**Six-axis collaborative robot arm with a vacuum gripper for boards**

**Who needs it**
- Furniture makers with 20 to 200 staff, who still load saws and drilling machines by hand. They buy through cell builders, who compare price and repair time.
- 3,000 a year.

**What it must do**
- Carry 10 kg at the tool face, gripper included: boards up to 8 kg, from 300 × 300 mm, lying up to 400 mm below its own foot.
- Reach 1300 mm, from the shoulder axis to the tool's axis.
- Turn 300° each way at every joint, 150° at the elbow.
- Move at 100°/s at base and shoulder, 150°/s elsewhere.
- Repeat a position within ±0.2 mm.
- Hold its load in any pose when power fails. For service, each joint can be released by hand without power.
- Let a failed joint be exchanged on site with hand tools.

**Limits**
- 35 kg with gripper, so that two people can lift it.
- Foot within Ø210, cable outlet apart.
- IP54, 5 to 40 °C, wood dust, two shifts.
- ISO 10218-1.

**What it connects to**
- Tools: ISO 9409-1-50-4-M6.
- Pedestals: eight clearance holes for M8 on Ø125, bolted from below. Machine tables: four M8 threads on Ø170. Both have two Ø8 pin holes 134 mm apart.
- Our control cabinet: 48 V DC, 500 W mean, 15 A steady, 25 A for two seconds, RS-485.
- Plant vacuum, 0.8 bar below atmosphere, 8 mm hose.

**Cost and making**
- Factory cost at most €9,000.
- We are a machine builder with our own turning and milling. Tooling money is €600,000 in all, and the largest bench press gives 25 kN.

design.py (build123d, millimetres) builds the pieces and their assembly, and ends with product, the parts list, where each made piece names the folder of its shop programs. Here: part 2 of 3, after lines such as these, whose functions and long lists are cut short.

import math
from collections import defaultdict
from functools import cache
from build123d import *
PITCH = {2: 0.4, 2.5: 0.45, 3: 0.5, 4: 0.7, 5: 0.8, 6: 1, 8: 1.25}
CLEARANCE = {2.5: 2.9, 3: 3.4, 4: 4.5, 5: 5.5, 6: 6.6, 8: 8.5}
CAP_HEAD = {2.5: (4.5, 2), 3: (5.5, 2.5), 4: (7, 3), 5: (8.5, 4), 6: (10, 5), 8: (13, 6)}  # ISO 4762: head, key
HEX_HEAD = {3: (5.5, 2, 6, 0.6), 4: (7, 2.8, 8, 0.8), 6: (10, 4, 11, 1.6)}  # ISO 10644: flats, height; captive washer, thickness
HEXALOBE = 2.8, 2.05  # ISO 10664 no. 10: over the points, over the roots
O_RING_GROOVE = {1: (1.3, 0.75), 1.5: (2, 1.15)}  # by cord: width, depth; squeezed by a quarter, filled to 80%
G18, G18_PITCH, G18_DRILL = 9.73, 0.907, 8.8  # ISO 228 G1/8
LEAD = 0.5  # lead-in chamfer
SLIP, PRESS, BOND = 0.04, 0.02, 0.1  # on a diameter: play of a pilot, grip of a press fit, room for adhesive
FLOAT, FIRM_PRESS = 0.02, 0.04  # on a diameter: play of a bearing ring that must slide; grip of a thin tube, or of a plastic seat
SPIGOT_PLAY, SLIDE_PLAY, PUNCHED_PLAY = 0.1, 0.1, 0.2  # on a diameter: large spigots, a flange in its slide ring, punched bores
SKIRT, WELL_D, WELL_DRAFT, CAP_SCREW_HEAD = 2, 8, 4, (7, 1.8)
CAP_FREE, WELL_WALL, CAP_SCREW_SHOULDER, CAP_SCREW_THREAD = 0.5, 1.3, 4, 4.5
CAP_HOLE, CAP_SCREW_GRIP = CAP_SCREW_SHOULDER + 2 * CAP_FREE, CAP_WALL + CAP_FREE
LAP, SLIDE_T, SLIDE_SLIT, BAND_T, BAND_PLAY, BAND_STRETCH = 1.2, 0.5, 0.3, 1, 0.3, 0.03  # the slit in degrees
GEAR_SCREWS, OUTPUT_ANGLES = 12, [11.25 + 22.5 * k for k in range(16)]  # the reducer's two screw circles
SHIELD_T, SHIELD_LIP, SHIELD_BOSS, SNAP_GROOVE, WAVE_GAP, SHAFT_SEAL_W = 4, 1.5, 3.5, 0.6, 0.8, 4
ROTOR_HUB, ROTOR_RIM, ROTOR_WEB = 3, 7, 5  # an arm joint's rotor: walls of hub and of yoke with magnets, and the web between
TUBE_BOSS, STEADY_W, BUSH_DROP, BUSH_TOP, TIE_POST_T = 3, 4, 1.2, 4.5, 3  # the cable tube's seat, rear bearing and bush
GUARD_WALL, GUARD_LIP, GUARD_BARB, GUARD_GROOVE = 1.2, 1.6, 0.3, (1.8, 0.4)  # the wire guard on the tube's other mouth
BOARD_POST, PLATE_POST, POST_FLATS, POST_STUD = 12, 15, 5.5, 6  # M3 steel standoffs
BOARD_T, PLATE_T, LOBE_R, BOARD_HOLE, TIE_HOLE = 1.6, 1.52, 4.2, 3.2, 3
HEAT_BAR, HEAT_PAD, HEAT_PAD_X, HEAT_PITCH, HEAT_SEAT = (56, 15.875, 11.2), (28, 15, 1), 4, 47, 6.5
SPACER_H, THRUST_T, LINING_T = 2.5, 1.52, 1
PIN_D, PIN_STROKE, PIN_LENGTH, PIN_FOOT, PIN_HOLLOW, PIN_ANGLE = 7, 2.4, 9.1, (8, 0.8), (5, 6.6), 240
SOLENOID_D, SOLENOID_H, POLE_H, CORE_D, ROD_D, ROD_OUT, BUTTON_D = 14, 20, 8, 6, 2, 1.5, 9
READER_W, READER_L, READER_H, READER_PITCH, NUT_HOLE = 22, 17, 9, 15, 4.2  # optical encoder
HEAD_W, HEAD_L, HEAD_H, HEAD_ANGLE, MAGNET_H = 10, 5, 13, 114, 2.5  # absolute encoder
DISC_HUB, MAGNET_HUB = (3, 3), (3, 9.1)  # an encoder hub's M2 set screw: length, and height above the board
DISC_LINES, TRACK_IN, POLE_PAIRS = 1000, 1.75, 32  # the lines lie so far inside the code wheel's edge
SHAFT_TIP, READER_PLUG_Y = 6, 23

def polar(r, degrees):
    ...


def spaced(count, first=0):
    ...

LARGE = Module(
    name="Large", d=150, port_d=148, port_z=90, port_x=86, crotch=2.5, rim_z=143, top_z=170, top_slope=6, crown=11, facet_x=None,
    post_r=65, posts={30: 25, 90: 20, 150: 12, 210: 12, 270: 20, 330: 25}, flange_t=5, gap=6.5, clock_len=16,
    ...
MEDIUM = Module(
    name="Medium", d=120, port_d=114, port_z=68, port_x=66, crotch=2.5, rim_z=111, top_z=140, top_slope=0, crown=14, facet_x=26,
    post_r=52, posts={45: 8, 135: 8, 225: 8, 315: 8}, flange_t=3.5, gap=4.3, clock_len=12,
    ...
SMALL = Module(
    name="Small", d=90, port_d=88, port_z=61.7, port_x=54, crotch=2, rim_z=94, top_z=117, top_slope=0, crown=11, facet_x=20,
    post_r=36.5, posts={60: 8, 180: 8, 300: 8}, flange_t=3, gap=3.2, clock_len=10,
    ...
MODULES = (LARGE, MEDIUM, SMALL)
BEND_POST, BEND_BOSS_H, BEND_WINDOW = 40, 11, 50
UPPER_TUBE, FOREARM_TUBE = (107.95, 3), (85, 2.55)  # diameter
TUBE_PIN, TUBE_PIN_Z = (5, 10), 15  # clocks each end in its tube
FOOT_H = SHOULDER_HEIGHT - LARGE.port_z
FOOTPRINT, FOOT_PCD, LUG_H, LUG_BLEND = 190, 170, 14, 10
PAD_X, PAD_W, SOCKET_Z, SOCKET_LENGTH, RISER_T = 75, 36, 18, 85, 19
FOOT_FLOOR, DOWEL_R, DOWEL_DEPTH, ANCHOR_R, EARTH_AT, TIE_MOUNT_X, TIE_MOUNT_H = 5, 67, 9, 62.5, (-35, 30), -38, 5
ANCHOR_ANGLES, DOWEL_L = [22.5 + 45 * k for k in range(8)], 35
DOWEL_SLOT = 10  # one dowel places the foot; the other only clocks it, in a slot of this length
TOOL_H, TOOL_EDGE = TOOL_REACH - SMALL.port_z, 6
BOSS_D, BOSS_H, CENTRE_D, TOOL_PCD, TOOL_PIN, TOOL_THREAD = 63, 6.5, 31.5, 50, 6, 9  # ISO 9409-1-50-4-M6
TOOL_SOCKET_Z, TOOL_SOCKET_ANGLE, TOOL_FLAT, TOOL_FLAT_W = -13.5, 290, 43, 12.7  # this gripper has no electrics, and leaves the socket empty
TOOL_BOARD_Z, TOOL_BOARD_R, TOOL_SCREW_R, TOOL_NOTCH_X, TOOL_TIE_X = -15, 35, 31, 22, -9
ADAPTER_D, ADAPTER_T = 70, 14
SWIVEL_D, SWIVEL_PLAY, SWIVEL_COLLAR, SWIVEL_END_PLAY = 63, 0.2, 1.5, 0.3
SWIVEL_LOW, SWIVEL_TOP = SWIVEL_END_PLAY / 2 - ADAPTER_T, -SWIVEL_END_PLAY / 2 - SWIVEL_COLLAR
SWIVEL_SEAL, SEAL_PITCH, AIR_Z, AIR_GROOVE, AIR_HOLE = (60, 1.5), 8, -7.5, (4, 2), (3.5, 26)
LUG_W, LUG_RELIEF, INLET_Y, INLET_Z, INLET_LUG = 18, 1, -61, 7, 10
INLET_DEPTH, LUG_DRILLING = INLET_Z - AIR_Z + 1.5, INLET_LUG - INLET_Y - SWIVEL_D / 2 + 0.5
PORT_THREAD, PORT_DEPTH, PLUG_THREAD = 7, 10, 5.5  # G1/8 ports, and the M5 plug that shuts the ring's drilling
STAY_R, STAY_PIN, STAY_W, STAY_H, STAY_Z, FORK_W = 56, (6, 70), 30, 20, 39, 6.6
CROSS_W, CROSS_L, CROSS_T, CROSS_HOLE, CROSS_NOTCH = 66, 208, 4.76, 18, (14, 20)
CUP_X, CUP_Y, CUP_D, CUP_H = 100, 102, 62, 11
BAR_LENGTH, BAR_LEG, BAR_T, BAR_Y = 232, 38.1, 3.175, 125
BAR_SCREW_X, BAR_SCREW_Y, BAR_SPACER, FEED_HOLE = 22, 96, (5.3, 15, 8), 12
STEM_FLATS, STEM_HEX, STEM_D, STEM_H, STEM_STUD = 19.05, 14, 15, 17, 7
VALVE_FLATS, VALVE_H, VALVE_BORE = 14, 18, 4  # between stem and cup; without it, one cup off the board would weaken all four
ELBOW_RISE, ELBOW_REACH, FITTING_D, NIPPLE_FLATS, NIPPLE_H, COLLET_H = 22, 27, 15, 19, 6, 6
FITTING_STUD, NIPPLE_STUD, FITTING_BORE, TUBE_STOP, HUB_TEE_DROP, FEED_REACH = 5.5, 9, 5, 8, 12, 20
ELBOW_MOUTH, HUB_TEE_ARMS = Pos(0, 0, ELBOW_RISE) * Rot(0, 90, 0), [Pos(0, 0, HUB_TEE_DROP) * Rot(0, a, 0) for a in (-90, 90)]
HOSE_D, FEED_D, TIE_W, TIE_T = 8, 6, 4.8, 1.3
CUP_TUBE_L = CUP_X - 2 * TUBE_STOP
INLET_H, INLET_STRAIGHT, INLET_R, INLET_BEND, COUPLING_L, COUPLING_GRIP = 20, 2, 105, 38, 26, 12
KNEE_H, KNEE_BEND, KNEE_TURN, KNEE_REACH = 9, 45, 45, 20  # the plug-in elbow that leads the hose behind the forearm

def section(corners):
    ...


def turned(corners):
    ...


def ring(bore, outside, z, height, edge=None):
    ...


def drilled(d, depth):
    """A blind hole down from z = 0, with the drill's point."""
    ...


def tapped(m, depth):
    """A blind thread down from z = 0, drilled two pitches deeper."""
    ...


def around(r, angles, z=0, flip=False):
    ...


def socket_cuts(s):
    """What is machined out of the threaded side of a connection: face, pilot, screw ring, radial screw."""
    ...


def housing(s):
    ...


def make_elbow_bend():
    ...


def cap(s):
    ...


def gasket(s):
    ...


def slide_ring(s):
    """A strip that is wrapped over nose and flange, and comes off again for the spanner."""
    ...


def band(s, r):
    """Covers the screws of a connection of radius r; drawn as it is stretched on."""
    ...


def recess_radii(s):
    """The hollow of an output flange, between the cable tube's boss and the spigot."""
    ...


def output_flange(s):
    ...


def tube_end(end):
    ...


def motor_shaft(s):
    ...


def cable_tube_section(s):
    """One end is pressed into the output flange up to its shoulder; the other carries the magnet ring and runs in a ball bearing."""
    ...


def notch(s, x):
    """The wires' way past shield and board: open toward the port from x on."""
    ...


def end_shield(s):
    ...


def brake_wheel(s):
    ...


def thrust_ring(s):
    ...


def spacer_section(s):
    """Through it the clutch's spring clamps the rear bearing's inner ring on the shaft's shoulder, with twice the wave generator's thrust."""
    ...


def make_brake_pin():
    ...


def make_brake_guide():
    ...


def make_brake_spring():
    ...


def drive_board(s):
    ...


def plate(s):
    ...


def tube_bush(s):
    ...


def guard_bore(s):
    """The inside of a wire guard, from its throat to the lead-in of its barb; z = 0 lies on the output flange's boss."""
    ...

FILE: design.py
def guard_blank(s):
    """Its outside, with the bell mouth over which the wires bend away from the cable tube."""
    r, top = recess_radii(s)[0] + GUARD_WALL, guard_bore(s)[-1][1]
    with BuildPart() as part:
        add(ring(s.neck_d, 2 * r, -GUARD_LIP, GUARD_LIP + top))
        for k, radius in ((0, GUARD_LIP - 0.1), (-1, 1)):
            fillet(part.edges().filter_by(GeomType.CIRCLE).group_by(Axis.Z)[0].sort_by(SortBy.RADIUS)[k], radius)
    return part.part


def guard_room(s):
    bore = guard_bore(s)
    return turned([(0, 0), *bore[1:], (0, bore[-1][1])])


def wire_guard(s):
    with BuildPart() as part:
        add(guard_blank(s))
        add(guard_room(s), mode=Mode.SUBTRACT)
    return part.part


# ================================================================ foot
def foot_outline(lugs=True, pad=True):
    with BuildSketch() as flat:
        Circle(LARGE.port_r)
        if pad:
            with Locations((-PAD_X, 0)):
                RectangleRounded(20, PAD_W, 2, align=(Align.MIN, Align.CENTER))
        if lugs:
            with Locations(around(FOOT_PCD / 2 - 10, spaced(4, 45))):
                SlotCenterToCenter(20, FOOTPRINT - FOOT_PCD)
        offset(amount=LUG_BLEND)
        offset(amount=-LUG_BLEND)
    return flat.sketch


def socket_place():
    return Location(Plane((-PAD_X, 0, SOCKET_Z), x_dir=(0, -1, 0), z_dir=(-1, 0, 0)))


def make_foot():
    with BuildPart() as part:
        extrude(foot_outline(), amount=LUG_H)
        extrude(foot_outline(lugs=False), amount=FOOT_H)
        add(ring(0, LARGE.pilot, FOOT_FLOOR, FOOT_H), mode=Mode.SUBTRACT)
        with Locations((0, 0, FOOT_H)):
            add(socket_cuts(LARGE), mode=Mode.SUBTRACT)
        with Locations(around(FOOT_PCD / 2, spaced(4, 45))):
            Hole(CLEARANCE[8] / 2)
        with Locations(around(DOWEL_R, [90], flip=True)):
            add(ring(0, 8, -DOWEL_DEPTH, DOWEL_DEPTH), mode=Mode.SUBTRACT)
            add(drilled(7.8, DOWEL_DEPTH + 1), mode=Mode.SUBTRACT)
        with BuildSketch():
            with Locations((0, -DOWEL_R)):
                SlotOverall(DOWEL_SLOT, 8, rotation=90)
        extrude(amount=DOWEL_DEPTH, mode=Mode.SUBTRACT)
        with Locations(EARTH_AT):
            Hole(4 / 2)
        with Locations(socket_place()):  # M20 x 1.5
            add(ring(0, 20, -20, 20), mode=Mode.SUBTRACT)
    return part.part


def make_riser():
    with BuildPart() as part:
        extrude(foot_outline(pad=False), amount=RISER_T)
        with Locations(around(FOOT_PCD / 2, spaced(4, 45)) + around(ANCHOR_R, ANCHOR_ANGLES)):
            Hole(8 / 2)  # M8 for the foot's bolts and for the pedestal's
        with Locations(around(DOWEL_R, (90, 270))):
            Hole((8 - PRESS) / 2)
    return part.part


# ================================================================ tool flange and gripper
def tool_flange_section():
    """z = 0 meets the last output flange; the far face is ISO 9409-1-50-4-M6."""
    pilot, ledge, step = SMALL.pilot / 2, TOOL_SCREW_R - 3.5, BOSS_H - TOOL_H
    return [(0, step), (CENTRE_D / 2, step), (CENTRE_D / 2, -TOOL_H, LEAD), (BOSS_D / 2, -TOOL_H, LEAD), (BOSS_D / 2, step),
            (SMALL.port_r, step, TOOL_EDGE), (SMALL.port_r, 0, 0.3), (pilot, 0, LEAD), (pilot, TOOL_BOARD_Z), (ledge, TOOL_BOARD_Z),
            (ledge, TOOL_BOARD_Z - 2.5), (0, TOOL_BOARD_Z - 2.5)]


def tool_socket_place():
    return Location(Plane((TOOL_FLAT, 0, TOOL_SOCKET_Z), x_dir=(0, 1, 0), z_dir=(1, 0, 0)))


def make_tool_flange():
    with BuildPart() as part:
        revolve(section(tool_flange_section()), Axis.Z)
        add(socket_cuts(SMALL), mode=Mode.SUBTRACT)
        with Locations(around(TOOL_PCD / 2, spaced(4, 45), -TOOL_H, flip=True)):
            add(tapped(6, TOOL_THREAD), mode=Mode.SUBTRACT)
        with Locations(around(TOOL_PCD / 2, [0], -TOOL_H, flip=True)):
            add(ring(0, TOOL_PIN, -BOSS_H, BOSS_H), mode=Mode.SUBTRACT)
            add(drilled(TOOL_PIN - 0.2, BOSS_H + 1), mode=Mode.SUBTRACT)
        with Locations(around(TOOL_PCD / 2, [0, *spaced(4, 45)], -TOOL_H)):
            add(turned([(0, 0), (TOOL_PIN / 2 + LEAD, 0), (0, TOOL_PIN / 2 + LEAD)]), mode=Mode.SUBTRACT)
        with Locations(around(TOOL_SCREW_R, spaced(3, 60), TOOL_BOARD_Z)):
            add(tapped(3, 5.3), mode=Mode.SUBTRACT)
        with Locations(tool_socket_place()):  # M8 x 1
            Box(SMALL.port_r, TOOL_FLAT_W, 3, align=(Align.CENTER, Align.CENTER, Align.MIN), mode=Mode.SUBTRACT)
            add(ring(0, 8, -9.5, 9.5), mode=Mode.SUBTRACT)
            add(drilled(7, 16), mode=Mode.SUBTRACT)
    return part.part


def tool_board_holes():
    return [*((*polar(TOOL_SCREW_R, a), BOARD_HOLE) for a in spaced(3, 60)), *((TOOL_TIE_X, y, TIE_HOLE) for y in (3.5, -3.5))]


def make_tool_board():
    with BuildPart() as part:
        with BuildSketch():
            Circle(TOOL_BOARD_R)
            add(notch(SMALL, TOOL_NOTCH_X), mode=Mode.SUBTRACT)
        extrude(amount=BOARD_T)
        for x, y, d in tool_board_holes():
            with Locations((x, y)):
                Hole(d / 2)
    return part.part


def adapter_grooves():
    """O-ring, air, O-ring: floor radius, lower and upper flank."""
    journal, (width, depth) = (SWIVEL_D - SWIVEL_PLAY) / 2, O_RING_GROOVE[SWIVEL_SEAL[1]]
    rows = (AIR_Z - SEAL_PITCH / 2, width, depth), (AIR_Z, *AIR_GROOVE), (AIR_Z + SEAL_PITCH / 2, width, depth)
    return [(journal - deep, z - wide / 2, z + wide / 2) for z, wide, deep in rows]


def adapter_section():
    """z = 0 lies on the tool face; its pilot and holes are ISO 9409-1-50-4-M6."""
    pilot, journal = (CENTRE_D - SLIP) / 2, (SWIVEL_D - SWIVEL_PLAY) / 2
    return [(0, -ADAPTER_T), (journal, -ADAPTER_T, LEAD), (journal, -SWIVEL_COLLAR), (ADAPTER_D / 2, -SWIVEL_COLLAR), (ADAPTER_D / 2, 0, LEAD),
            (pilot, 0), (pilot, 5, LEAD), (0, 5)]


def adapter_air_holes():
    """From the air's groove to the port in the middle, between the screws."""
    return [Rot(0, 0, angle) * Pos(adapter_grooves()[1][0], 0, AIR_Z) * Rot(0, 90, 0) for angle in (90, 270)]


def make_adapter():
    with BuildPart() as part:
        revolve(section(adapter_section()), Axis.Z)
        for floor, low, high in adapter_grooves():
            add(ring(2 * floor, SWIVEL_D, low, high - low), mode=Mode.SUBTRACT)
        with Locations(around(TOOL_PCD / 2, spaced(4, 45))):
            Hole(CLEARANCE[6] / 2)
        with Locations((TOOL_PCD / 2, 0)):
            Hole((TOOL_PIN - PRESS) / 2)
        with Locations(around(0, [0], -ADAPTER_T, flip=True)):  # G1/8
            add(ring(0, G18, -PORT_THREAD, PORT_THREAD), mode=Mode.SUBTRACT)
            add(drilled(G18_DRILL, PORT_DEPTH), mode=Mode.SUBTRACT)
        with Locations(adapter_air_holes()):
            add(drilled(*AIR_HOLE), mode=Mode.SUBTRACT)
    return part.part


def swivel_outline():
    """A ring with the inlet's lug in front, and behind a fork for the stay pin."""
    with BuildSketch() as flat:
        Circle(ADAPTER_D / 2)
        with Locations((0, INLET_Y - INLET_LUG)):
            RectangleRounded(LUG_W, STAY_R + STAY_PIN[0] - INLET_Y + INLET_LUG, 3, align=(Align.CENTER, Align.MIN))
        fillet([v for v in flat.vertices() if LUG_W < abs(v.Y) < ADAPTER_D / 2], 8)
    return flat.sketch


def inlet_boss():
    with BuildSketch() as flat:
        with Locations((0, INLET_Y - INLET_LUG)):
            RectangleRounded(LUG_W, INLET_LUG + LUG_W / 2, 3, align=(Align.CENTER, Align.MIN))
    return flat.sketch


def swivel_plug_place():
    return Pos(0, INLET_Y - INLET_LUG, AIR_Z) * Rot(90, 0, 0)


def make_swivel_ring():
    """z = 0 lies on the tool face. The lugs stand clear of the cross plate, which turns under them."""
    with BuildPart() as part:
        extrude(Pos(0, 0, SWIVEL_LOW) * swivel_outline(), amount=SWIVEL_TOP - SWIVEL_LOW)
        extrude(Pos(0, 0, SWIVEL_TOP) * inlet_boss(), amount=INLET_Z - SWIVEL_TOP)
        add(ring(ADAPTER_D - 1, 3 * ADAPTER_D, SWIVEL_LOW, LUG_RELIEF), mode=Mode.SUBTRACT)
        Hole(SWIVEL_D / 2)
        chamfer(part.edges().filter_by(GeomType.CIRCLE).filter_by(lambda e: abs(e.radius - SWIVEL_D / 2) < 0.01).sort_by(Axis.Z)[-1], LEAD)
        with BuildSketch():
            with Locations((0, STAY_R + 4)):
                SlotCenterToCenter(10, FORK_W, rotation=90)
        extrude(amount=-ADAPTER_T, mode=Mode.SUBTRACT)
        with Locations((0, INLET_Y, INLET_Z)):  # G1/8
            add(ring(0, G18, -PORT_THREAD, PORT_THREAD), mode=Mode.SUBTRACT)
            add(drilled(G18_DRILL, INLET_DEPTH), mode=Mode.SUBTRACT)
        with Locations(swivel_plug_place()):
            add(ring(0, 5, -PLUG_THREAD, PLUG_THREAD), mode=Mode.SUBTRACT)
            add(drilled(5 - PITCH[5], LUG_DRILLING), mode=Mode.SUBTRACT)
    return part.part


def stay_outline():
    """A saddle on the back of wrist 3's barrel, whose axis is the origin."""
    with BuildSketch() as flat:
        RectangleRounded(STAY_W, STAY_R + STAY_PIN[0], 8, align=(Align.CENTER, Align.MIN))
        Circle(SMALL.r + BOND / 2, mode=Mode.SUBTRACT)
        fillet(flat.vertices().group_by(Axis.Y)[0], 1)
    return flat.sketch


def make_stay_block():
    with BuildPart() as part:
        extrude(stay_outline(), amount=STAY_H)
        with Locations((0, STAY_R)):
            Hole((STAY_PIN[0] - PRESS) / 2)
            add(turned([(0, 0), (STAY_PIN[0] / 2 + LEAD, 0), (0, STAY_PIN[0] / 2 + LEAD)]), mode=Mode.SUBTRACT)
    return part.part


def cross_plate_holes():
    return [*((*polar(TOOL_PCD / 2, a), CLEARANCE[6]) for a in spaced(4, TOOL_SOCKET_ANGLE + 45)),
            (*polar(TOOL_PCD / 2, TOOL_SOCKET_ANGLE), TOOL_PIN + 0.3), (0, 0, CROSS_HOLE),
            *((x, y, CLEARANCE[5]) for x in (BAR_SCREW_X, -BAR_SCREW_X) for y in (BAR_SCREW_Y, -BAR_SCREW_Y))]


def cross_plate_outline():
    """A feed hose rises through the notch in each end."""
    width, depth = CROSS_NOTCH
    with BuildSketch() as flat:
        Rectangle(CROSS_W, CROSS_L)
        with GridLocations(0, CROSS_L, 1, 2):
            SlotOverall(2 * depth, width, rotation=90, mode=Mode.SUBTRACT)
        fillet([v for v in flat.vertices() if abs(v.Y) > CROSS_L / 2 - 1], 4)
    return flat.sketch


def make_cross_plate():
    with BuildPart() as part:
        extrude(cross_plate_outline(), amount=CROSS_T)
        for x, y, d in cross_plate_holes():
            with Locations((x, y)):
                Hole(d / 2)
    return part.part


def bar_holes():
    pairs = (BAR_SCREW_X, BAR_SCREW_Y, CLEARANCE[5]), (CUP_X, CUP_Y, 10)
    return [(0, BAR_Y - CUP_Y, FEED_HOLE), *((x * side, BAR_Y - y, d) for x, y, d in pairs for side in (1, -1))]


def make_gripper_bar():
    with BuildPart() as part:
        with BuildSketch(Plane.YZ):
            Rectangle(BAR_LEG, BAR_T, align=Align.MIN)
            Rectangle(BAR_T, BAR_LEG, align=Align.MIN)
        extrude(amount=BAR_LENGTH / 2, both=True)
        for x, y, d in bar_holes():
            with Locations((x, y)):
                Hole(d / 2)
    return part.part


def stem_shank():
    """The round part of a cup's stem, from under its hexagon to the tip of its G1/8 stud."""
    tip = -STEM_H - STEM_STUD
    return [(STEM_D / 2, -STEM_HEX), (STEM_D / 2, -STEM_H, LEAD), (4.1, -STEM_H), (4.1, -STEM_H - 2), (G18 / 2, -STEM_H - 2), (G18 / 2, tip, 0.7)]


def make_cup_stem():
    with BuildPart() as part:
        with BuildSketch():
            RegularPolygon(STEM_FLATS / 2, 6, major_radius=False)
        extrude(amount=-STEM_HEX)
        revolve(section([(0, -STEM_HEX), *stem_shank(), (0, -STEM_H - STEM_STUD)]), Axis.Z)
        add(ring(0, G18, -8, 8), mode=Mode.SUBTRACT)  # G1/8 for the elbow, and the air's way
        add(drilled(G18_DRILL, 10), mode=Mode.SUBTRACT)
        Hole(FITTING_BORE / 2)
    return part.part


# ================================================================ the made pieces of the three module sizes
def make_large_housing(): return housing(LARGE)
def make_medium_housing(): return housing(MEDIUM)
def make_small_housing(): return housing(SMALL)
def make_large_cap(): return cap(LARGE)
def make_medium_cap(): return cap(MEDIUM)
def make_small_cap(): return cap(SMALL)
def make_large_gasket(): return gasket(LARGE)
def make_medium_gasket(): return gasket(MEDIUM)
def make_small_gasket(): return gasket(SMALL)
def make_large_slide_ring(): return slide_ring(LARGE)
def make_medium_slide_ring(): return slide_ring(MEDIUM)
def make_small_slide_ring(): return slide_ring(SMALL)
def make_large_output_flange(): return output_flange(LARGE)
def make_medium_output_flange(): return output_flange(MEDIUM)
def make_small_output_flange(): return output_flange(SMALL)
def make_large_motor_shaft(): return motor_shaft(LARGE)
def make_medium_motor_shaft(): return motor_shaft(MEDIUM)
def make_small_motor_shaft(): return motor_shaft(SMALL)
def make_large_cable_tube(): return turned(cable_tube_section(LARGE))
def make_medium_cable_tube(): return turned(cable_tube_section(MEDIUM))
def make_small_cable_tube(): return turned(cable_tube_section(SMALL))
def make_large_end_shield(): return end_shield(LARGE)
def make_medium_end_shield(): return end_shield(MEDIUM)
def make_small_end_shield(): return end_shield(SMALL)
def make_large_drive_board(): return drive_board(LARGE)
def make_medium_drive_board(): return drive_board(MEDIUM)
def make_small_drive_board(): return drive_board(SMALL)
def make_large_plate(): return plate(LARGE)
def make_medium_plate(): return plate(MEDIUM)
def make_small_plate(): return plate(SMALL)
def make_arm_brake_wheel(): return brake_wheel(LARGE)
def make_wrist_brake_wheel(): return brake_wheel(SMALL)
def make_arm_thrust_ring(): return thrust_ring(LARGE)
def make_wrist_thrust_ring(): return thrust_ring(SMALL)
def make_arm_clutch_spacer(): return turned(spacer_section(LARGE))
def make_wrist_clutch_spacer(): return turned(spacer_section(SMALL))
def make_arm_tube_bush(): return tube_bush(LARGE)
def make_wrist_tube_bush(): return tube_bush(SMALL)
def make_arm_wire_guard(): return wire_guard(LARGE)
def make_wrist_wire_guard(): return wire_guard(SMALL)
def make_shoulder_tube_end(): return tube_end("shoulder")
def make_elbow_tube_end(): return tube_end("elbow")
def make_bend_tube_end(): return tube_end("bend")
def make_wrist_tube_end(): return tube_end("wrist")


# ================================================================ bought parts
def hexagon(flats, z, height):
    with BuildPart() as part:
        with BuildSketch(Plane.XY.offset(z)):
            RegularPolygon(flats / 2, 6, major_radius=False, rotation=30)
        extrude(amount=height)
    return part.part


def hexalobe(z, height):
    points, roots = HEXALOBE
    with BuildPart() as part:
        with BuildSketch(Plane.XY.offset(z)):
            Circle(points / 2)
            with PolarLocations(roots / 2 + 0.2 * points, 6):
                Circle(0.2 * points, mode=Mode.SUBTRACT)
        extrude(amount=height)
    return part.part


def cap_screw(m, length, lobed=False):
    head, key = CAP_HEAD[m]
    with BuildPart() as part:
        revolve(section([(0, -length), (m / 2, -length, 0.1 * m), (m / 2, 0), (head / 2, 0), (head / 2, m, 0.1 * m), (0, m)]), Axis.Z)
        add(hexalobe(0.6 * m, m) if lobed else hexagon(key, 0.45 * m, m), mode=Mode.SUBTRACT)
    return part.part


def button_screw():
    with BuildPart() as part:
        revolve(section([(0, -6), (1.5, -6, 0.3), (1.5, 0), (2.85, 0), (2.85, 0.3), (2.4, 1), (1.4, 1.65), (0, 1.65)]), Axis.Z)
        add(hexagon(2, 0.6, 2), mode=Mode.SUBTRACT)
    return part.part


def shoulder_screw():
    (head, high), shoulder, seat, tip = CAP_SCREW_HEAD, CAP_SCREW_SHOULDER / 2, -CAP_SCREW_GRIP, -CAP_SCREW_GRIP - CAP_SCREW_THREAD
    with BuildPart() as part:
        revolve(section([(0, tip), (1.5, tip, 0.3), (1.5, seat), (shoulder, seat), (shoulder, 0), (head / 2, 0), (head / 2, high), (0, high)]), Axis.Z)
        fillet(part.edges().filter_by(GeomType.CIRCLE).sort_by(Axis.Z)[-1], 1.2)
        add(hexalobe(high - 1.2, high), mode=Mode.SUBTRACT)
    return part.part


def ring_screw(s):
    flats, high, washer, thick = HEX_HEAD[s.ring_m]
    r, tip = s.ring_m / 2, thick - s.ring_len
    with BuildPart() as part:
        revolve(section([(0, tip), (r, tip, 0.2 * r), (r, 0), (washer / 2, 0), (washer / 2, thick), (0, thick)]), Axis.Z)
        add(hexagon(flats, thick, high))
    return part.part


def set_screw(length):
    with BuildPart() as part:
        revolve(section([(0, -length), (1, -length, 0.24), (1, 0), (0, 0)]), Axis.Z)
        add(hexagon(0.9, -0.4 * length, length), mode=Mode.SUBTRACT)
    return part.part


def lock_nut():
    with BuildPart() as part:
        add(hexagon(8, 0, 4.7))
        revolve(section([(0, 4.7), (3.75, 4.7), (3.75, 6.2, 0.55), (0, 6.2)]), Axis.Z)
        Hole(5 / 2)
    return part.part


def standoff(length, stud=POST_STUD):
    with BuildPart() as part:
        add(hexagon(POST_FLATS, 0, length))
        revolve(section([(0, -stud), (1.5, -stud, 0.3), (1.5, 0), (0, 0)]), Axis.Z)
        add(ring(0, 3, length - POST_STUD, POST_STUD), mode=Mode.SUBTRACT)
    return part.part


def dowel(d, length):
    return turned([(0, 0), (d / 2, 0, 0.1 * d), (d / 2, length, 0.1 * d), (0, length)])


def clinch_nut():
    return turned([(1.25, -0.9), (NUT_HOLE / 2, -0.9), (NUT_HOLE / 2, 0), (3.15, 0), (3.15, 1.5), (1.25, 1.5)])


def race(r, z, depth):
    return [(r, z - depth), (r - depth, z), (r, z + depth)]


def bearing_inner(s):
    bore, r, w = s.journal / 2, s.inner_ring_d / 2, s.bearing_w
    return turned([(bore, 0, 0.3), (r, 0), *race(r, w / 2, 0.8), (r, w), (bore, w, 0.3)])


def bearing_outer(s):
    r, bore, w = s.bearing_d / 2, s.inner_ring_d / 2 + 0.05, s.bearing_w
    return turned([(bore, 0.4), (r - 1.8, 0.4), (r - 1.8, 0), (r, 0, 0.3), (r, w, 0.3), (r - 1.8, w), (r - 1.8, w - 0.4), (bore, w - 0.4),
                   *race(bore, w / 2, 0.8)[::-1]])


def steady_inner(s):
    bore, r = s.tube_end_d / 2, s.tube_end_d / 2 + 0.8
    return turned([(bore, 0, 0.15), (r, 0), *race(r, STEADY_W / 2, 0.4), (r, STEADY_W), (bore, STEADY_W, 0.15)])


def steady_outer(s):
    bore, r, w = s.tube_end_d / 2 + 0.82, s.steady_d / 2, STEADY_W
    return turned([(bore, 0.2), (r - 0.8, 0.2), (r - 0.8, 0), (r, 0, 0.15), (r, w, 0.15), (r - 0.8, w), (r - 0.8, w - 0.2), (bore, w - 0.2),
                   *race(bore, w / 2, 0.4)[::-1]])


def flexspline(s):
    r, rim, clamp, skin = s.wave_d / 2, (s.gear_d - SLIP) / 2, s.gear_pcd / 2 - s.gear_m, s.brim_z + 1
    with BuildPart() as part:
        revolve(section([(r + 0.05, s.hub_z + 1), (r + 1, s.hub_z + 1), (r + 1, s.roller_z), (r + 0.6, s.roller_z + 1), (r + 0.6, skin),
                         (clamp, skin), (clamp, s.brim_z), (rim, s.brim_z), (rim, s.seat_z, LEAD), (clamp, s.seat_z), (clamp, skin + 0.6),
                         (r + 0.05, skin + 0.6)]), Axis.Z)
        with Locations(around(s.gear_pcd / 2, s.rib_angles, s.seat_z)):
            Hole(CLEARANCE[s.gear_m] / 2)
    return part.part


def circular_spline(s):
    with BuildPart() as part:
        add(ring(s.wave_d + 2.2, s.spline_d - SLIP, s.hub_z, s.spline_w, LEAD))
        with Locations(around(s.out_pcd / 2, OUTPUT_ANGLES, s.hub_z)):
            Hole(CLEARANCE[s.gear_m] / 2)
    return part.part


def wave_generator(s):
    bore, r, low, high = s.seat_d / 2, s.wave_d / 2, s.hub_z + 1.5, s.roller_z - 2
    return turned([(bore, low), (r, low, 0.3), (r, high, 0.3), (bore + 4, high), (bore + 4, s.roller_z), (bore, s.roller_z, LEAD)])


def roller_outer(s):
    bore, r, middle = s.spline_d / 2 + 1.05, (s.gear_d - SLIP) / 2, s.roller_z + s.roller_w / 2
    with BuildPart() as part:
        revolve(section([(bore, s.roller_z), (r, s.roller_z, 0.3), (r, s.brim_z), (bore, s.brim_z), (bore, middle + 3), (bore + 3, middle), (bore, middle - 3)]), Axis.Z)
        with Locations(around(s.gear_pcd / 2, s.rib_angles, s.seat_z)):
            Hole(CLEARANCE[s.gear_m] / 2)
    return part.part


def roller_inner(s):
    bore, r, middle, back = s.wave_d / 2 + 2, s.spline_d / 2 + 1, s.roller_z + s.roller_w / 2, s.brim_z - 0.5
    with BuildPart() as part:
        revolve(section([(bore, s.roller_z), (r, s.roller_z), (r, middle - 3), (r + 3, middle), (r, middle + 3), (r, back), (bore, back)]), Axis.Z)
        with Locations(around(s.out_pcd / 2, OUTPUT_ANGLES)):
            add(ring(0, s.gear_m, 0, s.out_len), mode=Mode.SUBTRACT)
    return part.part


def lip_seal(shaft, outside, width):
    lip, r = shaft / 2, outside / 2 + 0.05
    return turned([(lip + 0.6, 0), (r, 0), (r, width, 0.3), (r - 1, width), (r - 1, 1.2), (lip + 1.4, 1.2), (lip + 1.4, width - 0.5),
                   (lip + 0.4, width - 0.5), (lip, width - 1.1), (lip, width - 1.5)])


def o_ring(bore, cord):
    with BuildPart() as part:
        Torus((bore + cord) / 2, cord / 2)
    return part.part

def stator(s):
    bore, r, top = s.rotor_d / 2 + 0.5, (s.stator_d - BOND) / 2, s.stack_z + s.stack
    return turned([(bore, s.stack_z), (bore + 1, s.stack_z), (bore + 1, s.stack_z - s.end_turn, 1), (r - 2, s.stack_z - s.end_turn, 1),
                   (r - 2, s.stack_z), (r, s.stack_z, 0.3), (r, top), (r - 2, top), (r - 2, s.lead_z, 0.5), (bore + 1, s.lead_z, 1),
                   (bore + 1, top), (bore, top)])


def magnet_rotor(s):
    bore, r, low, high = (s.seat_d + BOND / 2) / 2, s.rotor_d / 2, s.stack_z, s.stack_z + s.stack
    with BuildPart() as part:
        revolve(section([(bore, low, 0.3), (r, low, 0.3), (r, high, 0.3), (bore, high, 0.3)]), Axis.Z)
        for z in () if s is SMALL else (low, (low + high + ROTOR_WEB) / 2):
            add(ring(s.seat_d + 2 * ROTOR_HUB, s.rotor_d - 2 * ROTOR_RIM, z, (s.stack - ROTOR_WEB) / 2), mode=Mode.SUBTRACT)
    return part.part


def wave_washer(bore, outside):
    """Three waves of 0.3 strip, whose crests press 0.1 into both sides of their gap."""
    with BuildPart() as part:
        for first in (0, 120, 240):
            with BuildSketch(*[Plane.XZ.rotated((0, 0, a)).shift_origin((0, 0, WAVE_GAP / 2 + polar(WAVE_GAP / 2 - 0.05, 3 * a)[0]))
                               for a in range(first, first + 121, 10)]):
                with Locations(((bore + outside) / 4, 0)):
                    Rectangle((outside - bore) / 2, 0.3)
            loft()
    return part.part


def circlip(s):
    with BuildPart() as part:
        with BuildSketch():
            with Locations((-0.4, 0)):
                Circle(s.groove_d / 2 + 2.2)
            Circle(s.groove_d / 2, mode=Mode.SUBTRACT)
            Rectangle(s.end_d, 2, align=(Align.MIN, Align.CENTER), mode=Mode.SUBTRACT)
        extrude(amount=s.circlip_t)
    return part.part


def snap_ring(s):
    r = s.bearing_d / 2 + SNAP_GROOVE
    with BuildPart() as part:
        revolve(section([(r - 1.5 * s.snap_t, 0), (r, 0), (r, s.snap_t), (r - 1.5 * s.snap_t, s.snap_t)]), Axis.Z, 335)
    return part.part


def solenoid():
    r, rod, core = SOLENOID_D / 2, ROD_D / 2 + 0.05, CORE_D / 2 + 0.1
    return turned([(rod, 0), (r, 0), (r, SOLENOID_H, LEAD), (core, SOLENOID_H), (core, POLE_H), (rod, POLE_H)])


def plunger():
    """Pulled in: push rod, the collar that keeps it captive, core and button."""
    rod, core, tip, low = ROD_D / 2, CORE_D / 2, SMALL.pin_z + PIN_LENGTH - SMALL.board_top, SOLENOID_H + 0.5
    return turned([(0, tip), (rod, tip, 0.2), (rod, -PIN_STROKE - 0.6), (rod + 0.8, -PIN_STROKE - 0.6), (rod + 0.8, -PIN_STROKE), (rod, -PIN_STROKE),
                   (rod, POLE_H), (core, POLE_H), (core, low), (BUTTON_D / 2, low), (BUTTON_D / 2, low + 1.5, LEAD), (0, low + 1.5)])


def disc_spring(s):
    """Its edges press 0.1 into the thrust ring and the circlip."""
    bore, r, (thick, _, high, _) = s.end_d / 2 + 0.2, s.lining_d / 2, s.disc_spring
    return turned([(r, -0.1), (r, thick - 0.1), (bore, high + 0.1), (bore, high + 0.1 - thick)])


def set_screw_place(shaft, wall, z):
    """The top of a hub's set screw whose tip bears on the shaft; it looks away from the port, where the rim is lowest."""
    return Location(Plane((-shaft / 2 - wall, 0, z), x_dir=(0, 0, 1), z_dir=(-1, 0, 0)))


def with_hub(corners, shaft, wall, z):
    with BuildPart() as part:
        revolve(section(corners), Axis.Z)
        with Locations(set_screw_place(shaft, wall, z)):
            add(ring(0, 2, -wall - 1, wall + 2), mode=Mode.SUBTRACT)
    return part.part


def encoder_disc(s):
    bore, hub, r, top = s.end_d / 2, s.flats / 2 + DISC_HUB[0], s.disc_d / 2, SHAFT_TIP + 0.7
    return with_hub([(bore, 0.5, 0.3), (hub, 0.5), (hub, 5.4), (r, 5.4), (r, 6), (hub, 6), (hub, top), (bore - 1, top), (bore - 1, SHAFT_TIP), (bore, SHAFT_TIP)],
                    s.flats - SLIP, *DISC_HUB)


def magnet_ring(s):
    bore, hub, r, low = s.tube_end_d / 2, s.tube_end_d / 2 + MAGNET_HUB[0], s.disc_d / 2, MAGNET_HUB[1] - 1.4
    return with_hub([(bore, low, 0.2), (hub, low), (hub, HEAD_H - MAGNET_H), (r, HEAD_H - MAGNET_H), (r, HEAD_H, 0.3), (bore, HEAD_H)],
                    s.tube_end_d - FLOAT, *MAGNET_HUB)


def reader():
    """Forked optical reader; its origin lies between its screws, its fork looks along x."""
    with BuildPart() as part:
        with BuildSketch():
            with Locations((3, 0)):
                RectangleRounded(READER_L, READER_W, 2)
        extrude(amount=READER_H)
        with Locations((12, 0, 5.7)):
            Box(10, READER_W, 1.8, mode=Mode.SUBTRACT)
        with GridLocations(0, READER_PITCH, 1, 2):
            Hole(CLEARANCE[2.5] / 2)
    return part.part


def read_head():
    with BuildPart() as part:
        Box(HEAD_L, HEAD_W, HEAD_H, align=(Align.MIN, Align.CENTER, Align.MIN))
    return part.part


def gap_pad():
    with BuildPart() as part:
        Box(*HEAT_PAD, align=(Align.CENTER, Align.CENTER, Align.MIN))
    return part.part


def base_socket():
    with BuildPart() as part:
        revolve(section([(0, -14), (10, -14, 1), (10, 0), (13.5, 0), (13.5, 12), (14.5, 14), (14.5, 34), (10, 62), (11.5, 63),
                         (11.5, SOCKET_LENGTH, 1), (7, SOCKET_LENGTH), (7, SOCKET_LENGTH - 12), (0, SOCKET_LENGTH - 12)]), Axis.Z)
        add(hexagon(28, 0, 7))
    return part.part


def arm_plug():
    with BuildPart() as part:
        with Locations((0, -5, 14)):
            Box(26, 32, 28)
        fillet(part.edges(), 3)
        revolve(section([(0, -11), (7, -11, LEAD), (7, 0), (0, 0)]), Axis.Z)
    return part.part


def tool_socket():
    with BuildPart() as part:
        revolve(section([(0, -7), (4, -7, LEAD), (4, 7.5, LEAD), (2.9, 7.5), (2.9, 2), (0, 2)]), Axis.Z)
        with Locations(Rot(0, 0, 30)):
            add(hexagon(10, 0, 2))
        with Locations((0, 0), *around(1.9, spaced(7))):
            add(ring(0, 0.6, 2, 4))
    return part.part


def push_in():
    """Straight push-in fitting on a G1/8 nipple; z = 0 bears on the work."""
    r, neck = FITTING_D / 2, HOSE_D / 2 + 1
    with BuildPart() as part:
        revolve(section([(0, -FITTING_STUD), (G18 / 2, -FITTING_STUD, LEAD), (G18 / 2, 0), (r - 0.2, 0), (r - 0.2, INLET_H - 4, LEAD), (neck, INLET_H - 4),
                         (neck, INLET_H - 2), (r, INLET_H - 2), (r, INLET_H, LEAD), (0, INLET_H)]), Axis.Z)
        add(hexagon(FITTING_D, 0, 5))
        add(ring(0, HOSE_D, 4, INLET_H), mode=Mode.SUBTRACT)
        Hole(FITTING_BORE / 2)
    return part.part


def elbow_nipple():
    """The G1/8 bulkhead nipple on which a push-in elbow swivels."""
    with BuildPart() as part:
        revolve(section([(0, -NIPPLE_STUD), (G18 / 2, -NIPPLE_STUD, LEAD), (G18 / 2, 0), (0, 0)]), Axis.Z)
        add(hexagon(NIPPLE_FLATS, 0, NIPPLE_H))
        add(ring(0, HOSE_D, NIPPLE_H, NIPPLE_H))
        Hole(FITTING_BORE / 2)
    return part.part


def elbow_body():
    """Its tube leaves along x."""
    r, mouth = FITTING_D / 2, ELBOW_REACH - COLLET_H
    with BuildPart() as part:
        revolve(section([(0, NIPPLE_H), (r + 0.5, NIPPLE_H), (r + 0.5, ELBOW_RISE + r + 0.5, 2), (0, ELBOW_RISE + r + 0.5)]), Axis.Z)
        with Locations(ELBOW_MOUTH):
            add(turned([(0, 0), (r, 0), (r, mouth, LEAD), (0, mouth)]))
            add(tube_socket(HOSE_D, ELBOW_REACH), mode=Mode.SUBTRACT)
            add(ring(0, HOSE_D + 2, mouth - 4, 4), mode=Mode.SUBTRACT)
        add(ring(0, HOSE_D, NIPPLE_H, NIPPLE_H), mode=Mode.SUBTRACT)
        add(ring(0, FITTING_BORE + 1, 0, ELBOW_RISE + 3), mode=Mode.SUBTRACT)
    return part.part


def elbow_collet():
    """Grips the tube, and lets it go when its collar is pushed in."""
    bore, r, mouth = HOSE_D / 2, FITTING_D / 2, ELBOW_REACH - COLLET_H
    return turned([(bore, mouth - 4), (bore + 1, mouth - 4), (bore + 1, mouth + 1), (r, mouth + 1), (r, ELBOW_REACH, 1), (bore, ELBOW_REACH, 0.3)])


def tube_socket(tube, reach):
    """The hollow of one arm of an elbow or tee, from its middle."""
    bore = min(FITTING_BORE, tube - 2) / 2
    return turned([(0, 0), (bore, 0), (bore, TUBE_STOP), (tube / 2, TUBE_STOP), (tube / 2, reach), (0, reach)])


def tee_arm(tube, reach):
    r, neck = tube * FITTING_D / HOSE_D / 2, tube / 2 + 1
    return turned([(0, 0), (r, 0), (r, reach - 3, LEAD), (neck, reach - 3), (neck, reach - 2), (r, reach - 2), (r, reach, LEAD), (0, reach)])


def bar_tee():
    """The cups' tubes leave along x; the feed hose comes from below."""
    arms = (Rot(0, 90, 0), HOSE_D, ELBOW_REACH), (Rot(0, -90, 0), HOSE_D, ELBOW_REACH), (Rot(180, 0, 0), FEED_D, FEED_REACH)
    with BuildPart() as part:
        for feature, mode in ((tee_arm, Mode.ADD), (tube_socket, Mode.SUBTRACT)):
            for turn, tube, reach in arms:
                with Locations(turn):
                    add(feature(tube, reach), mode=mode)
    return part.part


def hub_tee():
    """A double banjo on a hollow G1/8 screw with a hexagon socket; the feed hoses leave along x."""
    r = FITTING_D / 2
    with BuildPart() as part:
        revolve(section([(0, -FITTING_STUD), (G18 / 2, -FITTING_STUD, LEAD), (G18 / 2, 0), (r, 0), (r, HUB_TEE_DROP + r, LEAD), (0, HUB_TEE_DROP + r)]), Axis.Z)
        add(hexagon(5, HUB_TEE_DROP + r - 3, 3), mode=Mode.SUBTRACT)
        for feature, mode in ((tee_arm, Mode.ADD), (tube_socket, Mode.SUBTRACT)):
            with Locations(HUB_TEE_ARMS):
                add(feature(FEED_D, FEED_REACH), mode=mode)
        add(ring(0, FITTING_BORE, -FITTING_STUD, FITTING_STUD + HUB_TEE_DROP + 3), mode=Mode.SUBTRACT)
    return part.part


def port_plug():
    with BuildPart() as part:
        revolve(section([(0, -4), (2.5, -4, LEAD), (2.5, 0), (4, 0), (4, 2.5, LEAD), (0, 2.5)]), Axis.Z)
        add(hexagon(2.5, 0.5, 2), mode=Mode.SUBTRACT)
    return part.part


def cup_valve():
    """Shuts when its cup sucks free air; drawn open. z = 0 bears on the stem."""
    tip = -VALVE_H - STEM_STUD
    with BuildPart() as part:
        revolve(section([(0, tip), (G18 / 2, tip, LEAD), (G18 / 2, -VALVE_H), (0, -VALVE_H)]), Axis.Z)
        add(hexagon(VALVE_FLATS, -VALVE_H, VALVE_H))
        add(ring(0, G18, -8, 8), mode=Mode.SUBTRACT)
        Hole(VALVE_BORE / 2)
    return part.part


def suction_cup():
    r = CUP_D / 2
    with BuildPart() as part:
        with BuildSketch(Plane.XZ):
            with BuildLine():
                Polyline((r, 1.5 - CUP_H), (r, -CUP_H), (r - 2, -CUP_H), (12, -8), (G18 / 2, -8), (G18 / 2, 0), (9, 0), (10, -2))
                RadiusArc((10, -2), (r, 1.5 - CUP_H), 60)
            make_face()
        revolve(axis=Axis.Z)
    return part.part


INLET_END = Pos(-INLET_R, 0, INLET_H + INLET_STRAIGHT) * Rot(0, -INLET_BEND, 0) * Pos(INLET_R, 0, 0)
KNEE = Pos(0, 0, KNEE_H) * Rot(0, KNEE_BEND, 0)


def inlet_tube():
    with BuildPart() as part:
        add(ring(HOSE_D - 2, HOSE_D, 4, INLET_H + INLET_STRAIGHT - 4))
        revolve(part.faces().sort_by(Axis.Z)[-1], Axis((-INLET_R, 0, INLET_H + INLET_STRAIGHT), (0, -1, 0)), INLET_BEND)
        with Locations(INLET_END):
            add(ring(HOSE_D - 2, HOSE_D, 0, COUPLING_GRIP))
    return part.part


def coupling():
    r, end, grip = HOSE_D / 2, COUPLING_L, COUPLING_GRIP
    return turned([(r, 0), (8.5, 0, 1.5), (8.5, end, 1.5), (r, end), (r, end - grip), (r - 1, end - grip), (r - 1, grip), (r, grip)])


def hose_elbow():
    """Its stem is pushed into the coupling, whose mouth is at z = 0."""
    r = HOSE_D / 2
    with BuildPart() as part:
        revolve(section([(0, -COUPLING_GRIP), (r, -COUPLING_GRIP, LEAD), (r, 0), (r + 2, 0), (r + 2, KNEE_H), (0, KNEE_H)]), Axis.Z)
        with Locations(KNEE):
            Sphere(FITTING_D / 2 + 0.5)
            add(tee_arm(HOSE_D, KNEE_REACH))
            Sphere(FITTING_BORE / 2 + 0.5, mode=Mode.SUBTRACT)
            add(tube_socket(HOSE_D, KNEE_REACH), mode=Mode.SUBTRACT)
        add(ring(0, FITTING_BORE, -COUPLING_GRIP, COUPLING_GRIP + KNEE_H), mode=Mode.SUBTRACT)
    return part.part


def wire_clip(s):
    """Stands on a board, with its barbed peg at the origin and its ring over the notch."""
    reach, peg = s.clip_y - s.tie_hole[1], TIE_HOLE / 2 - 0.03
    with BuildPart() as part:
        with BuildSketch():
            with Locations((0, reach / 2)):
                SlotCenterToCenter(reach, 4.5, rotation=90)
            with Locations((0, reach)):
                Circle(s.bundle_d / 2 + 1.2)
                Circle(s.bundle_d / 2, mode=Mode.SUBTRACT)
                Rectangle(0.8, s.bundle_d, align=(Align.CENTER, Align.MIN), mode=Mode.SUBTRACT)
        extrude(amount=3)
        revolve(section([(0, 0), (peg, 0), (peg, -BOARD_T), (peg + 0.35, -BOARD_T), (peg - 0.5, -BOARD_T - 2), (0, -BOARD_T - 2)]), Axis.Z)
        Box(1, 5, 5, align=(Align.CENTER, Align.CENTER, Align.MAX), mode=Mode.SUBTRACT)
    return part.part


def tie_mount():
    with BuildPart() as part:
        Box(19, 19, 1.5, align=(Align.CENTER, Align.CENTER, Align.MIN))
        Box(9, 5, TIE_MOUNT_H, align=(Align.CENTER, Align.CENTER, Align.MIN))
        with Locations((0, 0, 2.5)):
            Box(5, 5, 2, mode=Mode.SUBTRACT)
    return part.part


def hose_tie(tube):
    """A cable tie drawn tight round a tube and the hose that lies on it toward x."""
    r = tube[0] / 2
    at = r + HOSE_D / 2
    lean = math.degrees(math.acos((r - HOSE_D / 2) / at))
    with BuildPart() as part:
        with BuildSketch():
            for grow, mode in ((TIE_T, Mode.ADD), (0, Mode.SUBTRACT)):
                (x0, y0), (x1, y1) = polar(r + grow, lean), polar(HOSE_D / 2 + grow, lean)
                with BuildLine():
                    ThreePointArc((x0, y0), (-r - grow, 0), (x0, -y0))
                    Line((x0, -y0), (at + x1, -y1))
                    ThreePointArc((at + x1, -y1), (at + HOSE_D / 2 + grow, 0), (at + x1, y1))
                    Line((at + x1, y1), (x0, y0))
                make_face(mode=mode)
        extrude(amount=TIE_W / 2, both=True)
        with Locations(around(r + 3, [120])):
            Box(5, 8, 7.5)
    return part.part


# ================================================================ the list of pieces
GREY, BLUE, BRIGHT, STEEL = "#5c5e5d paint", "#6db4dc plastic", "aluminium", "stainless steel"
PIECES, MAKERS = {}, {}


def made(name, maker, material, finish, **more):
    PIECES[name], MAKERS[name] = dict(folder=name.lower().replace(" ", "_"), material=material, finish=finish, **more), maker


def bought(name, maker, sold_as, finish=STEEL, **more):
    PIECES[name], MAKERS[name] = dict(bought=sold_as, finish=finish, **more), maker


def thread(male, d, z0, z1, at=(0, 0), pitch=None):
    return {"male": male, "d": d, "pitch": pitch or PITCH[d], "from": [*at, z0], "to": [*at, z1]}


def hub_thread(shaft, wall, z):
    return [{"male": False, "d": 2, "pitch": PITCH[2], "from": [-shaft / 2 - wall, 0, z], "to": [-shaft / 2, 0, z]}]


def bought_screw(name, m, length, finish=STEEL):
    bought(name, lambda: cap_screw(m, length), f"ISO4762 M{m}x{length}", finish)


def bought_standoff(name, length, stud=POST_STUD):
    bought(name, lambda: standoff(length, stud), f"hexagon spacer, male-female, steel, M3, {length} long, {stud} mm stud", "nickel",
           material="free-cutting steel 11SMnPb30", threads=[thread(True, 3, 0, -stud), thread(False, 3, length, length - POST_STUD)])


def bought_band(name, s, r):
    bought(name, lambda: band(s, r), f"flat rubber ring, NBR, {round((2 * r - BAND_T) * (1 - BAND_STRETCH))} mm bore unstretched, {s.band_w:.1f} wide",
           "black rubber", material="rubber NBR")


def list_module_pieces(s):
    n, kit = s.name, s.kit
    for size, piece, material, finish in (
            (n, "housing", "aluminium A380", GREY), (n, "cap", "PP", BLUE), (n, "gasket", "foam", "black rubber"),
            (n, "slide ring", "PET", "white plastic"),
            (n, "output flange", "aluminium 6061-T6", BRIGHT), (n, "motor shaft", "steel C45", "steel"),
            (n, "cable tube", "aluminium 6061-T6", BRIGHT), (n, "end shield", "aluminium 6061-T6", BRIGHT),
            (n, "drive board", "FR4", "green plastic"), (n, "plate", "aluminium 5052-H32", BRIGHT),
            (kit, "brake wheel", "steel C45", "blackened steel"), (kit, "thrust ring", "stainless spring steel 301", STEEL),
            (kit, "clutch spacer", "steel C45", "blackened steel"), (kit, "tube bush", "acetal (POM)", "black plastic"),
            (kit, "wire guard", "acetal (POM)", "black plastic")):
        made(f"{size} {piece}", globals()[f"make_{size} {piece}".lower().replace(" ", "_")], material, finish)
    PIECES[f"{n} slide ring"]["flexible"] = True
    bought_band(f"{n} band", s, s.flange_r)
    gear = f"strain wave reducer SHG-{s.gear_no}-100-2SO, hollow hat type with crossed roller bearing and its inner O-rings"
    tapped_ring = [thread(False, s.gear_m, s.roller_z, s.out_len, polar(s.out_pcd / 2, a)) for a in OUTPUT_ANGLES]
    for piece, maker, share, threads in (("flexspline", flexspline, 0.09, []), ("circular spline", circular_spline, 0.2, []),
                                         ("wave generator", wave_generator, 0.17, []), ("outer roller ring", roller_outer, 0.3, []),
                                         ("inner roller ring", roller_inner, 0.24, tapped_ring)):
        bought(f"{n} {piece}", lambda maker=maker: maker(s), gear, "steel", material="alloy steel 42CrMo4", grams=round(share * s.gear_grams), threads=threads)
    motor = f"frameless servo motor, {s.stator_d} x {s.stack} mm, 48 V, {s.motor_nm} Nm, {round(s.speed * 101 / 6)} rpm"
    bought(f"{n} stator", lambda: stator(s), motor, "copper", material="electrical steel M270-35A", grams=s.motor_grams[0])
    bought(f"{n} rotor", lambda: magnet_rotor(s), motor, "nickel", material="steel C45", grams=s.motor_grams[1])
    bought(f"{n} output seal", lambda: lip_seal(s.hub_d, s.gear_d, s.seal_w), f"rotary shaft seal {s.hub_d} x {s.gear_d} x {s.seal_w}, NBR, to order",
           "black rubber", material="rubber NBR")
    for piece, bore in (("face O-ring", s.face_ring), ("rim O-ring", s.spline_d)):
        bought(f"{n} {piece}", lambda bore=bore: o_ring(bore, s.cord), f"ORING {bore}x{s.cord}", "black rubber", material="rubber NBR")
    bought(f"{n} ring screw", lambda: ring_screw(s), f"hexagon screw with captive washer, ISO 10644, M{s.ring_m}, {s.ring_len} long, class 10.9, zinc flake",
           "zinc steel", material="bolt steel 23MnB4", threads=[thread(True, s.ring_m, 0, HEX_HEAD[s.ring_m][3] - s.ring_len)])
    bought_screw(f"{n} gear screw", s.gear_m, s.gear_len, "blackened steel")
    bought_screw(f"{n} output screw", s.gear_m, s.out_len, "blackened steel")
    bought(f"{n} clocking screw", lambda: cap_screw(3, s.clock_len, lobed=True), f"hexalobular socket cap screw, ISO 14579, M3, {s.clock_len} long",
           material="stainless steel 304", threads=[thread(True, 3, 0, -s.clock_len)])
    bought_screw(f"{kit} shield screw", s.shield_m, s.shield_len)
    # Contact seals keep the reducer's grease out of the hollow shaft, and the rear bearing's off the clutch.
    for piece, maker in (("bearing inner", bearing_inner), ("bearing outer", bearing_outer)):
        bought(f"{kit} {piece}", lambda maker=maker: maker(s), f"ball bearing {s.bearing_no}-2RS, {s.journal} x {s.bearing_d} x {s.bearing_w}, sealed",
               material="bearing steel 100Cr6")
    for piece, maker in (("tube bearing inner", steady_inner), ("tube bearing outer", steady_outer)):
        bought(f"{kit} {piece}", lambda maker=maker: maker(s), f"ball bearing {s.steady_no}-2RS, {s.tube_end_d} x {s.steady_d} x {STEADY_W}, sealed",
               material="bearing steel 100Cr6")
    bought(f"{kit} snap ring", lambda: snap_ring(s), f"internal circlip without lugs, SB {s.bearing_d}", "blackened steel", material="spring steel", flexible=True)
    bought(f"{kit} shaft seal", lambda: lip_seal(s.body_d, s.shaft_seal_d, SHAFT_SEAL_W),
           f"rotary shaft seal {s.body_d} x {s.shaft_seal_d} x {SHAFT_SEAL_W}, NBR", "black rubber", material="rubber NBR")
    bought(f"{kit} preload washer", lambda: wave_washer(s.bearing_d - 4, s.bearing_d - 0.4),
           f"wave spring washer for a {s.bearing_d} mm bore, 2 mm free", material="spring steel", flexible=True)
    bought(f"{kit} friction lining", lambda: ring(s.end_d + PUNCHED_PLAY, s.lining_d, 0, LINING_T),
           f"friction washer for slip clutches, resin-bonded, {s.lining_d} x {s.end_d + PUNCHED_PLAY} x {LINING_T}", "#4a3a2c plastic", material="phenolic laminate")
    bought(f"{n} disc spring", lambda: disc_spring(s), "disc spring {} x {} x {}, {} mm free, at {} mm {} N".format(s.lining_d, s.end_d + 0.4, *s.disc_spring),
           "blackened steel", material="spring steel", flexible=True)
    bought(f"{kit} circlip", lambda: circlip(s), f"circlip DIN 471, {s.end_d} mm", "blackened steel", material="spring steel", flexible=True)
    bought(f"{kit} wire clip", lambda: wire_clip(s), f"push-mount wire clip for a {round(s.bundle_d)} mm bundle", "white plastic", material="PA6")
    # Each size of scale has the reader that is made for its pitch and radius; the two sizes share their cases and pins.
    lines = f"{DISC_LINES} lines at an optical radius of {s.disc_d / 2 - TRACK_IN} mm"
    poles = f"{POLE_PAIRS} and {POLE_PAIRS - 1} pole pairs, poles {math.pi * s.disc_d / POLE_PAIRS / 2:.2f} mm wide"
    bought(f"{kit} encoder disc", lambda: encoder_disc(s), f"optical code wheel {s.disc_d} mm with hub, {lines}", "chrome",
           material="aluminium 6061-T6", threads=hub_thread(s.flats - SLIP, *DISC_HUB))
    bought(f"{kit} magnet ring", lambda: magnet_ring(s), f"two-track magnetic encoder ring {s.disc_d} mm with hub, {poles}",
           "#3a3028 plastic", material="stainless steel 430", threads=hub_thread(s.tube_end_d - FLOAT, *MAGNET_HUB))
    bought(f"{kit} optical reader", reader, f"forked optical encoder module for {lines}, three channels, 3.3 V, with leads", "#5a4034 plastic",
           material="PBT-GF30", grams=5)
    bought(f"{kit} magnetic read head", read_head, f"absolute magnetic encoder read head for a {s.disc_d} mm ring, {poles}, 19 bit SPI, 3.3 V",
           "black plastic", material="PBT-GF30", grams=2)


def list_pieces():
    for s in MODULES:
        list_module_pieces(s)
    for name in ("Foot", "Riser", "Upper tube", "Forearm tube", "Shoulder tube end", "Elbow tube end", "Bend tube end", "Wrist tube end",
                 "Tool flange", "Cross plate", "Heat bar"):
        made(name, globals()["make_" + name.lower().replace(" ", "_")], "aluminium 6061-T6", BRIGHT)
    made("Elbow bend", make_elbow_bend, "aluminium A380", GREY)
    bought_band("Tube band", MEDIUM, MEDIUM.port_r)
    made("Brake pin", make_brake_pin, "steel C45", "blackened steel")
    made("Brake guide", make_brake_guide, "phosphor bronze", "bronze")
    made("Brake spring", make_brake_spring, "stainless steel 304", STEEL)
    made("Tool board", make_tool_board, "FR4", "green plastic")
    made("Adapter", make_adapter, "aluminium 6061-T6", "black anodised aluminium")
    made("Swivel ring", make_swivel_ring, "acetal (POM)", "black plastic")
    made("Stay block", make_stay_block, "aluminium 6061-T6", "black anodised aluminium")
    made("Gripper bar", make_gripper_bar, "aluminium 6063-T6", BRIGHT)
    made("Cup stem", make_cup_stem, "brass C360", "brass")
    for name, maker, grams in (("Solenoid", solenoid, 17), ("Solenoid plunger", plunger, 3.3)):
        bought(name, maker, "tubular push solenoid actuator 14 x 20 mm with hand button and four solder pins, 96 ohms, holds on 1 W, pulls in on 48 V",
               "zinc steel", material="mild steel S235", grams=grams)
    bought("Gap pad", gap_pad, "thermal gap pad {} x {} x {}, insulating, 3 W/mK, tacky".format(*HEAT_PAD), "#8fa3b5 plastic", material="silicone")
    bought("Reader nut", clinch_nut, "CLINCH M2.5")  # the broaching kind, for boards
    bought("Cap screw", shoulder_screw, f"hexalobular socket pan head shoulder screw, sizes of DIN 923, M3, shoulder {CAP_SCREW_SHOULDER} x {CAP_SCREW_GRIP}",
           material="stainless steel 304", threads=[thread(True, 3, -CAP_SCREW_GRIP, -CAP_SCREW_GRIP - CAP_SCREW_THREAD)])
    bought("Tool board screw", button_screw, "ISO7380 M3x6")
    bought("Bar nut", lock_nut, "ISO7040 M5")
    for name, (wall, _) in (("Disc set screw", DISC_HUB), ("Magnet set screw", MAGNET_HUB)):
        bought(name, lambda wall=wall: set_screw(wall), f"ISO4026 M2x{wall}", "blackened steel")
    bought("Foot pin", lambda: dowel(8, DOWEL_L), f"ISO2338 8x{DOWEL_L}")
    bought("Tube pin", lambda: dowel(*TUBE_PIN), "ISO2338 {}x{}".format(*TUBE_PIN))
    bought("Tool pin", lambda: dowel(TOOL_PIN, 24), "ISO2338 6x24")
    bought("Stay pin", lambda: dowel(*STAY_PIN), "ISO2338 {}x{}".format(*STAY_PIN))
    bought("Swivel O-ring", lambda: o_ring(*SWIVEL_SEAL), "ORING {}x{}".format(*SWIVEL_SEAL), "black rubber", material="rubber NBR")
    bought("Bar spacer", lambda: ring(*BAR_SPACER[:2], 0, BAR_SPACER[2], 0.3), "round spacer, aluminium, {} bore, {} across, {} long".format(*BAR_SPACER), BRIGHT,
           material="aluminium 6061-T6")
    for name, m, length in (("Reader screw", 2.5, 12), ("Foot bolt", 8, 30), ("Earth screw", 4, 5), ("Tool screw", 6, 25),
                            ("Bar screw", 5, 25), ("Heat bar screw", 3, 10)):
        bought_screw(name, m, length)
    bought_standoff("Board standoff", BOARD_POST, 3.5)
    bought_standoff("Plate standoff", PLATE_POST)
    for length in (8, 12, 20, 25, BEND_POST):
        bought_standoff(f"Cap standoff {length} mm", length)
    bought("Base socket", base_socket, "five-pole panel socket with long strain relief, M20 x 1.5, 60 V, 20 A", "#8a949a plastic",
           material="PA6", grams=45, threads=[thread(True, 20, 0, -14, pitch=1.5)])
    bought("Arm plug", arm_plug, "five-pole angled cable plug, keyed, 60 V, 20 A", "white plastic", material="PA6", grams=35)
    bought("Tool socket", tool_socket, "M8 panel connector, 8 pins, IEC 61076-2-104, with leads", "nickel", material="brass C360", grams=5,
           threads=[thread(True, 8, 0, -7, pitch=1)])
    bought("Inlet fitting", push_in, "push-in fitting G1/8 for 8 mm hose, brass nipple with sealant", "#2a48a8 plastic",
           material="PBT-GF30", grams=10, threads=[thread(True, G18, 0, -FITTING_STUD, pitch=G18_PITCH)])
    bought("Port plug", port_plug, "blanking plug M5 with sealing ring", "blackened steel", material="brass C360", threads=[thread(True, 5, 0, -4)])
    bought("Hub tee", hub_tee, "push-in double banjo G1/8 for 6 mm hose, brass nipple with sealant", "black plastic", material="PBT-GF30", grams=13,
           threads=[thread(True, G18, 0, -FITTING_STUD, pitch=G18_PITCH)])
    bought("Bar tee", bar_tee, "push-in reducing tee for 8, 6 and 8 mm hose", "black plastic", material="PBT-GF30", grams=11)
    elbow = "push-in swivel elbow G1/8 for 8 mm hose, brass nipple with sealant"
    bought("Cup elbow", elbow_body, elbow, "black plastic", material="PBT-GF30")
    bought("Cup elbow nipple", elbow_nipple, elbow, "nickel", material="brass C360", threads=[thread(True, G18, 0, -NIPPLE_STUD, pitch=G18_PITCH)])
    bought("Cup elbow collet", elbow_collet, elbow, "#2a48a8 plastic", material="acetal (POM)")
    bought("Cup tube", lambda: ring(HOSE_D - 2, HOSE_D, 0, CUP_TUBE_L), "semi-rigid nylon tube 8 x 6, natural", "#e8e8e4 plastic", material="PA6")
    bought("Cup valve", cup_valve, f"vacuum check valve for suction cups, G1/8 female and male, {VALVE_H} long, shuts on free flow in any position",
           "nickel", material="brass C360", threads=[thread(False, G18, 0, -8, pitch=G18_PITCH),
                                                     thread(True, G18, -VALVE_H, -VALVE_H - STEM_STUD, pitch=G18_PITCH)])
    bought("Suction cup", suction_cup, "flat suction cup 62 mm, NBR, with G1/8 insert", "black rubber", material="rubber NBR", grams=18,
           threads=[thread(False, G18, 0, -8, pitch=G18_PITCH)])
    bought("Inlet tube", inlet_tube, "PU tube 8 x 6, natural", "#d8d8d2 plastic", material="TPU", flexible=True, tube=HOSE_D)
    bought("Hose coupling", coupling, "push-in straight coupling for 8 mm hose", "#17694a plastic", material="PBT-GF30", grams=7)
    bought("Hose elbow", hose_elbow, "push-in 45 degree plug-in elbow for 8 mm hose", "black plastic", material="PBT-GF30", grams=6)
    bought("Tie mount", tie_mount, "self-adhesive cable tie mount 19 x 19", "white plastic", material="PA6")
    bought("Upper arm tie", lambda: hose_tie(UPPER_TUBE), "cable tie 430 x 4.8", "black plastic", material="PA6", flexible=True)
    bought("Forearm tie", lambda: hose_tie(FOREARM_TUBE), "cable tie 360 x 4.8", "black plastic", material="PA6", flexible=True)


# ================================================================ where the copies stand, and how they go together
PLACES, BODIES = defaultdict(list), {name: [] for name in ("foot", "turret", "upper arm", "forearm", "wrist 1", "wrist 2", "tool")}
JOINS, JOINTS, COUPLES, FOLLOWERS, DRIVES, STOPS, SPRINGS, ORDER, COVERS = [], [], [], [], [], [], [], [], []
# Screws that go into metal take medium thread-locker; standoffs are tightened to 0.6 Nm, the caps' screws to 0.2.


def point(frame, x=0, y=0, z=0):
    return [round(v, 3) for v in (frame * Pos(x, y, z)).position]


def way(frame, x=0, y=0, z=1):
    return [round(v, 6) for v in (frame * Pos(x, y, z)).position - frame.position]
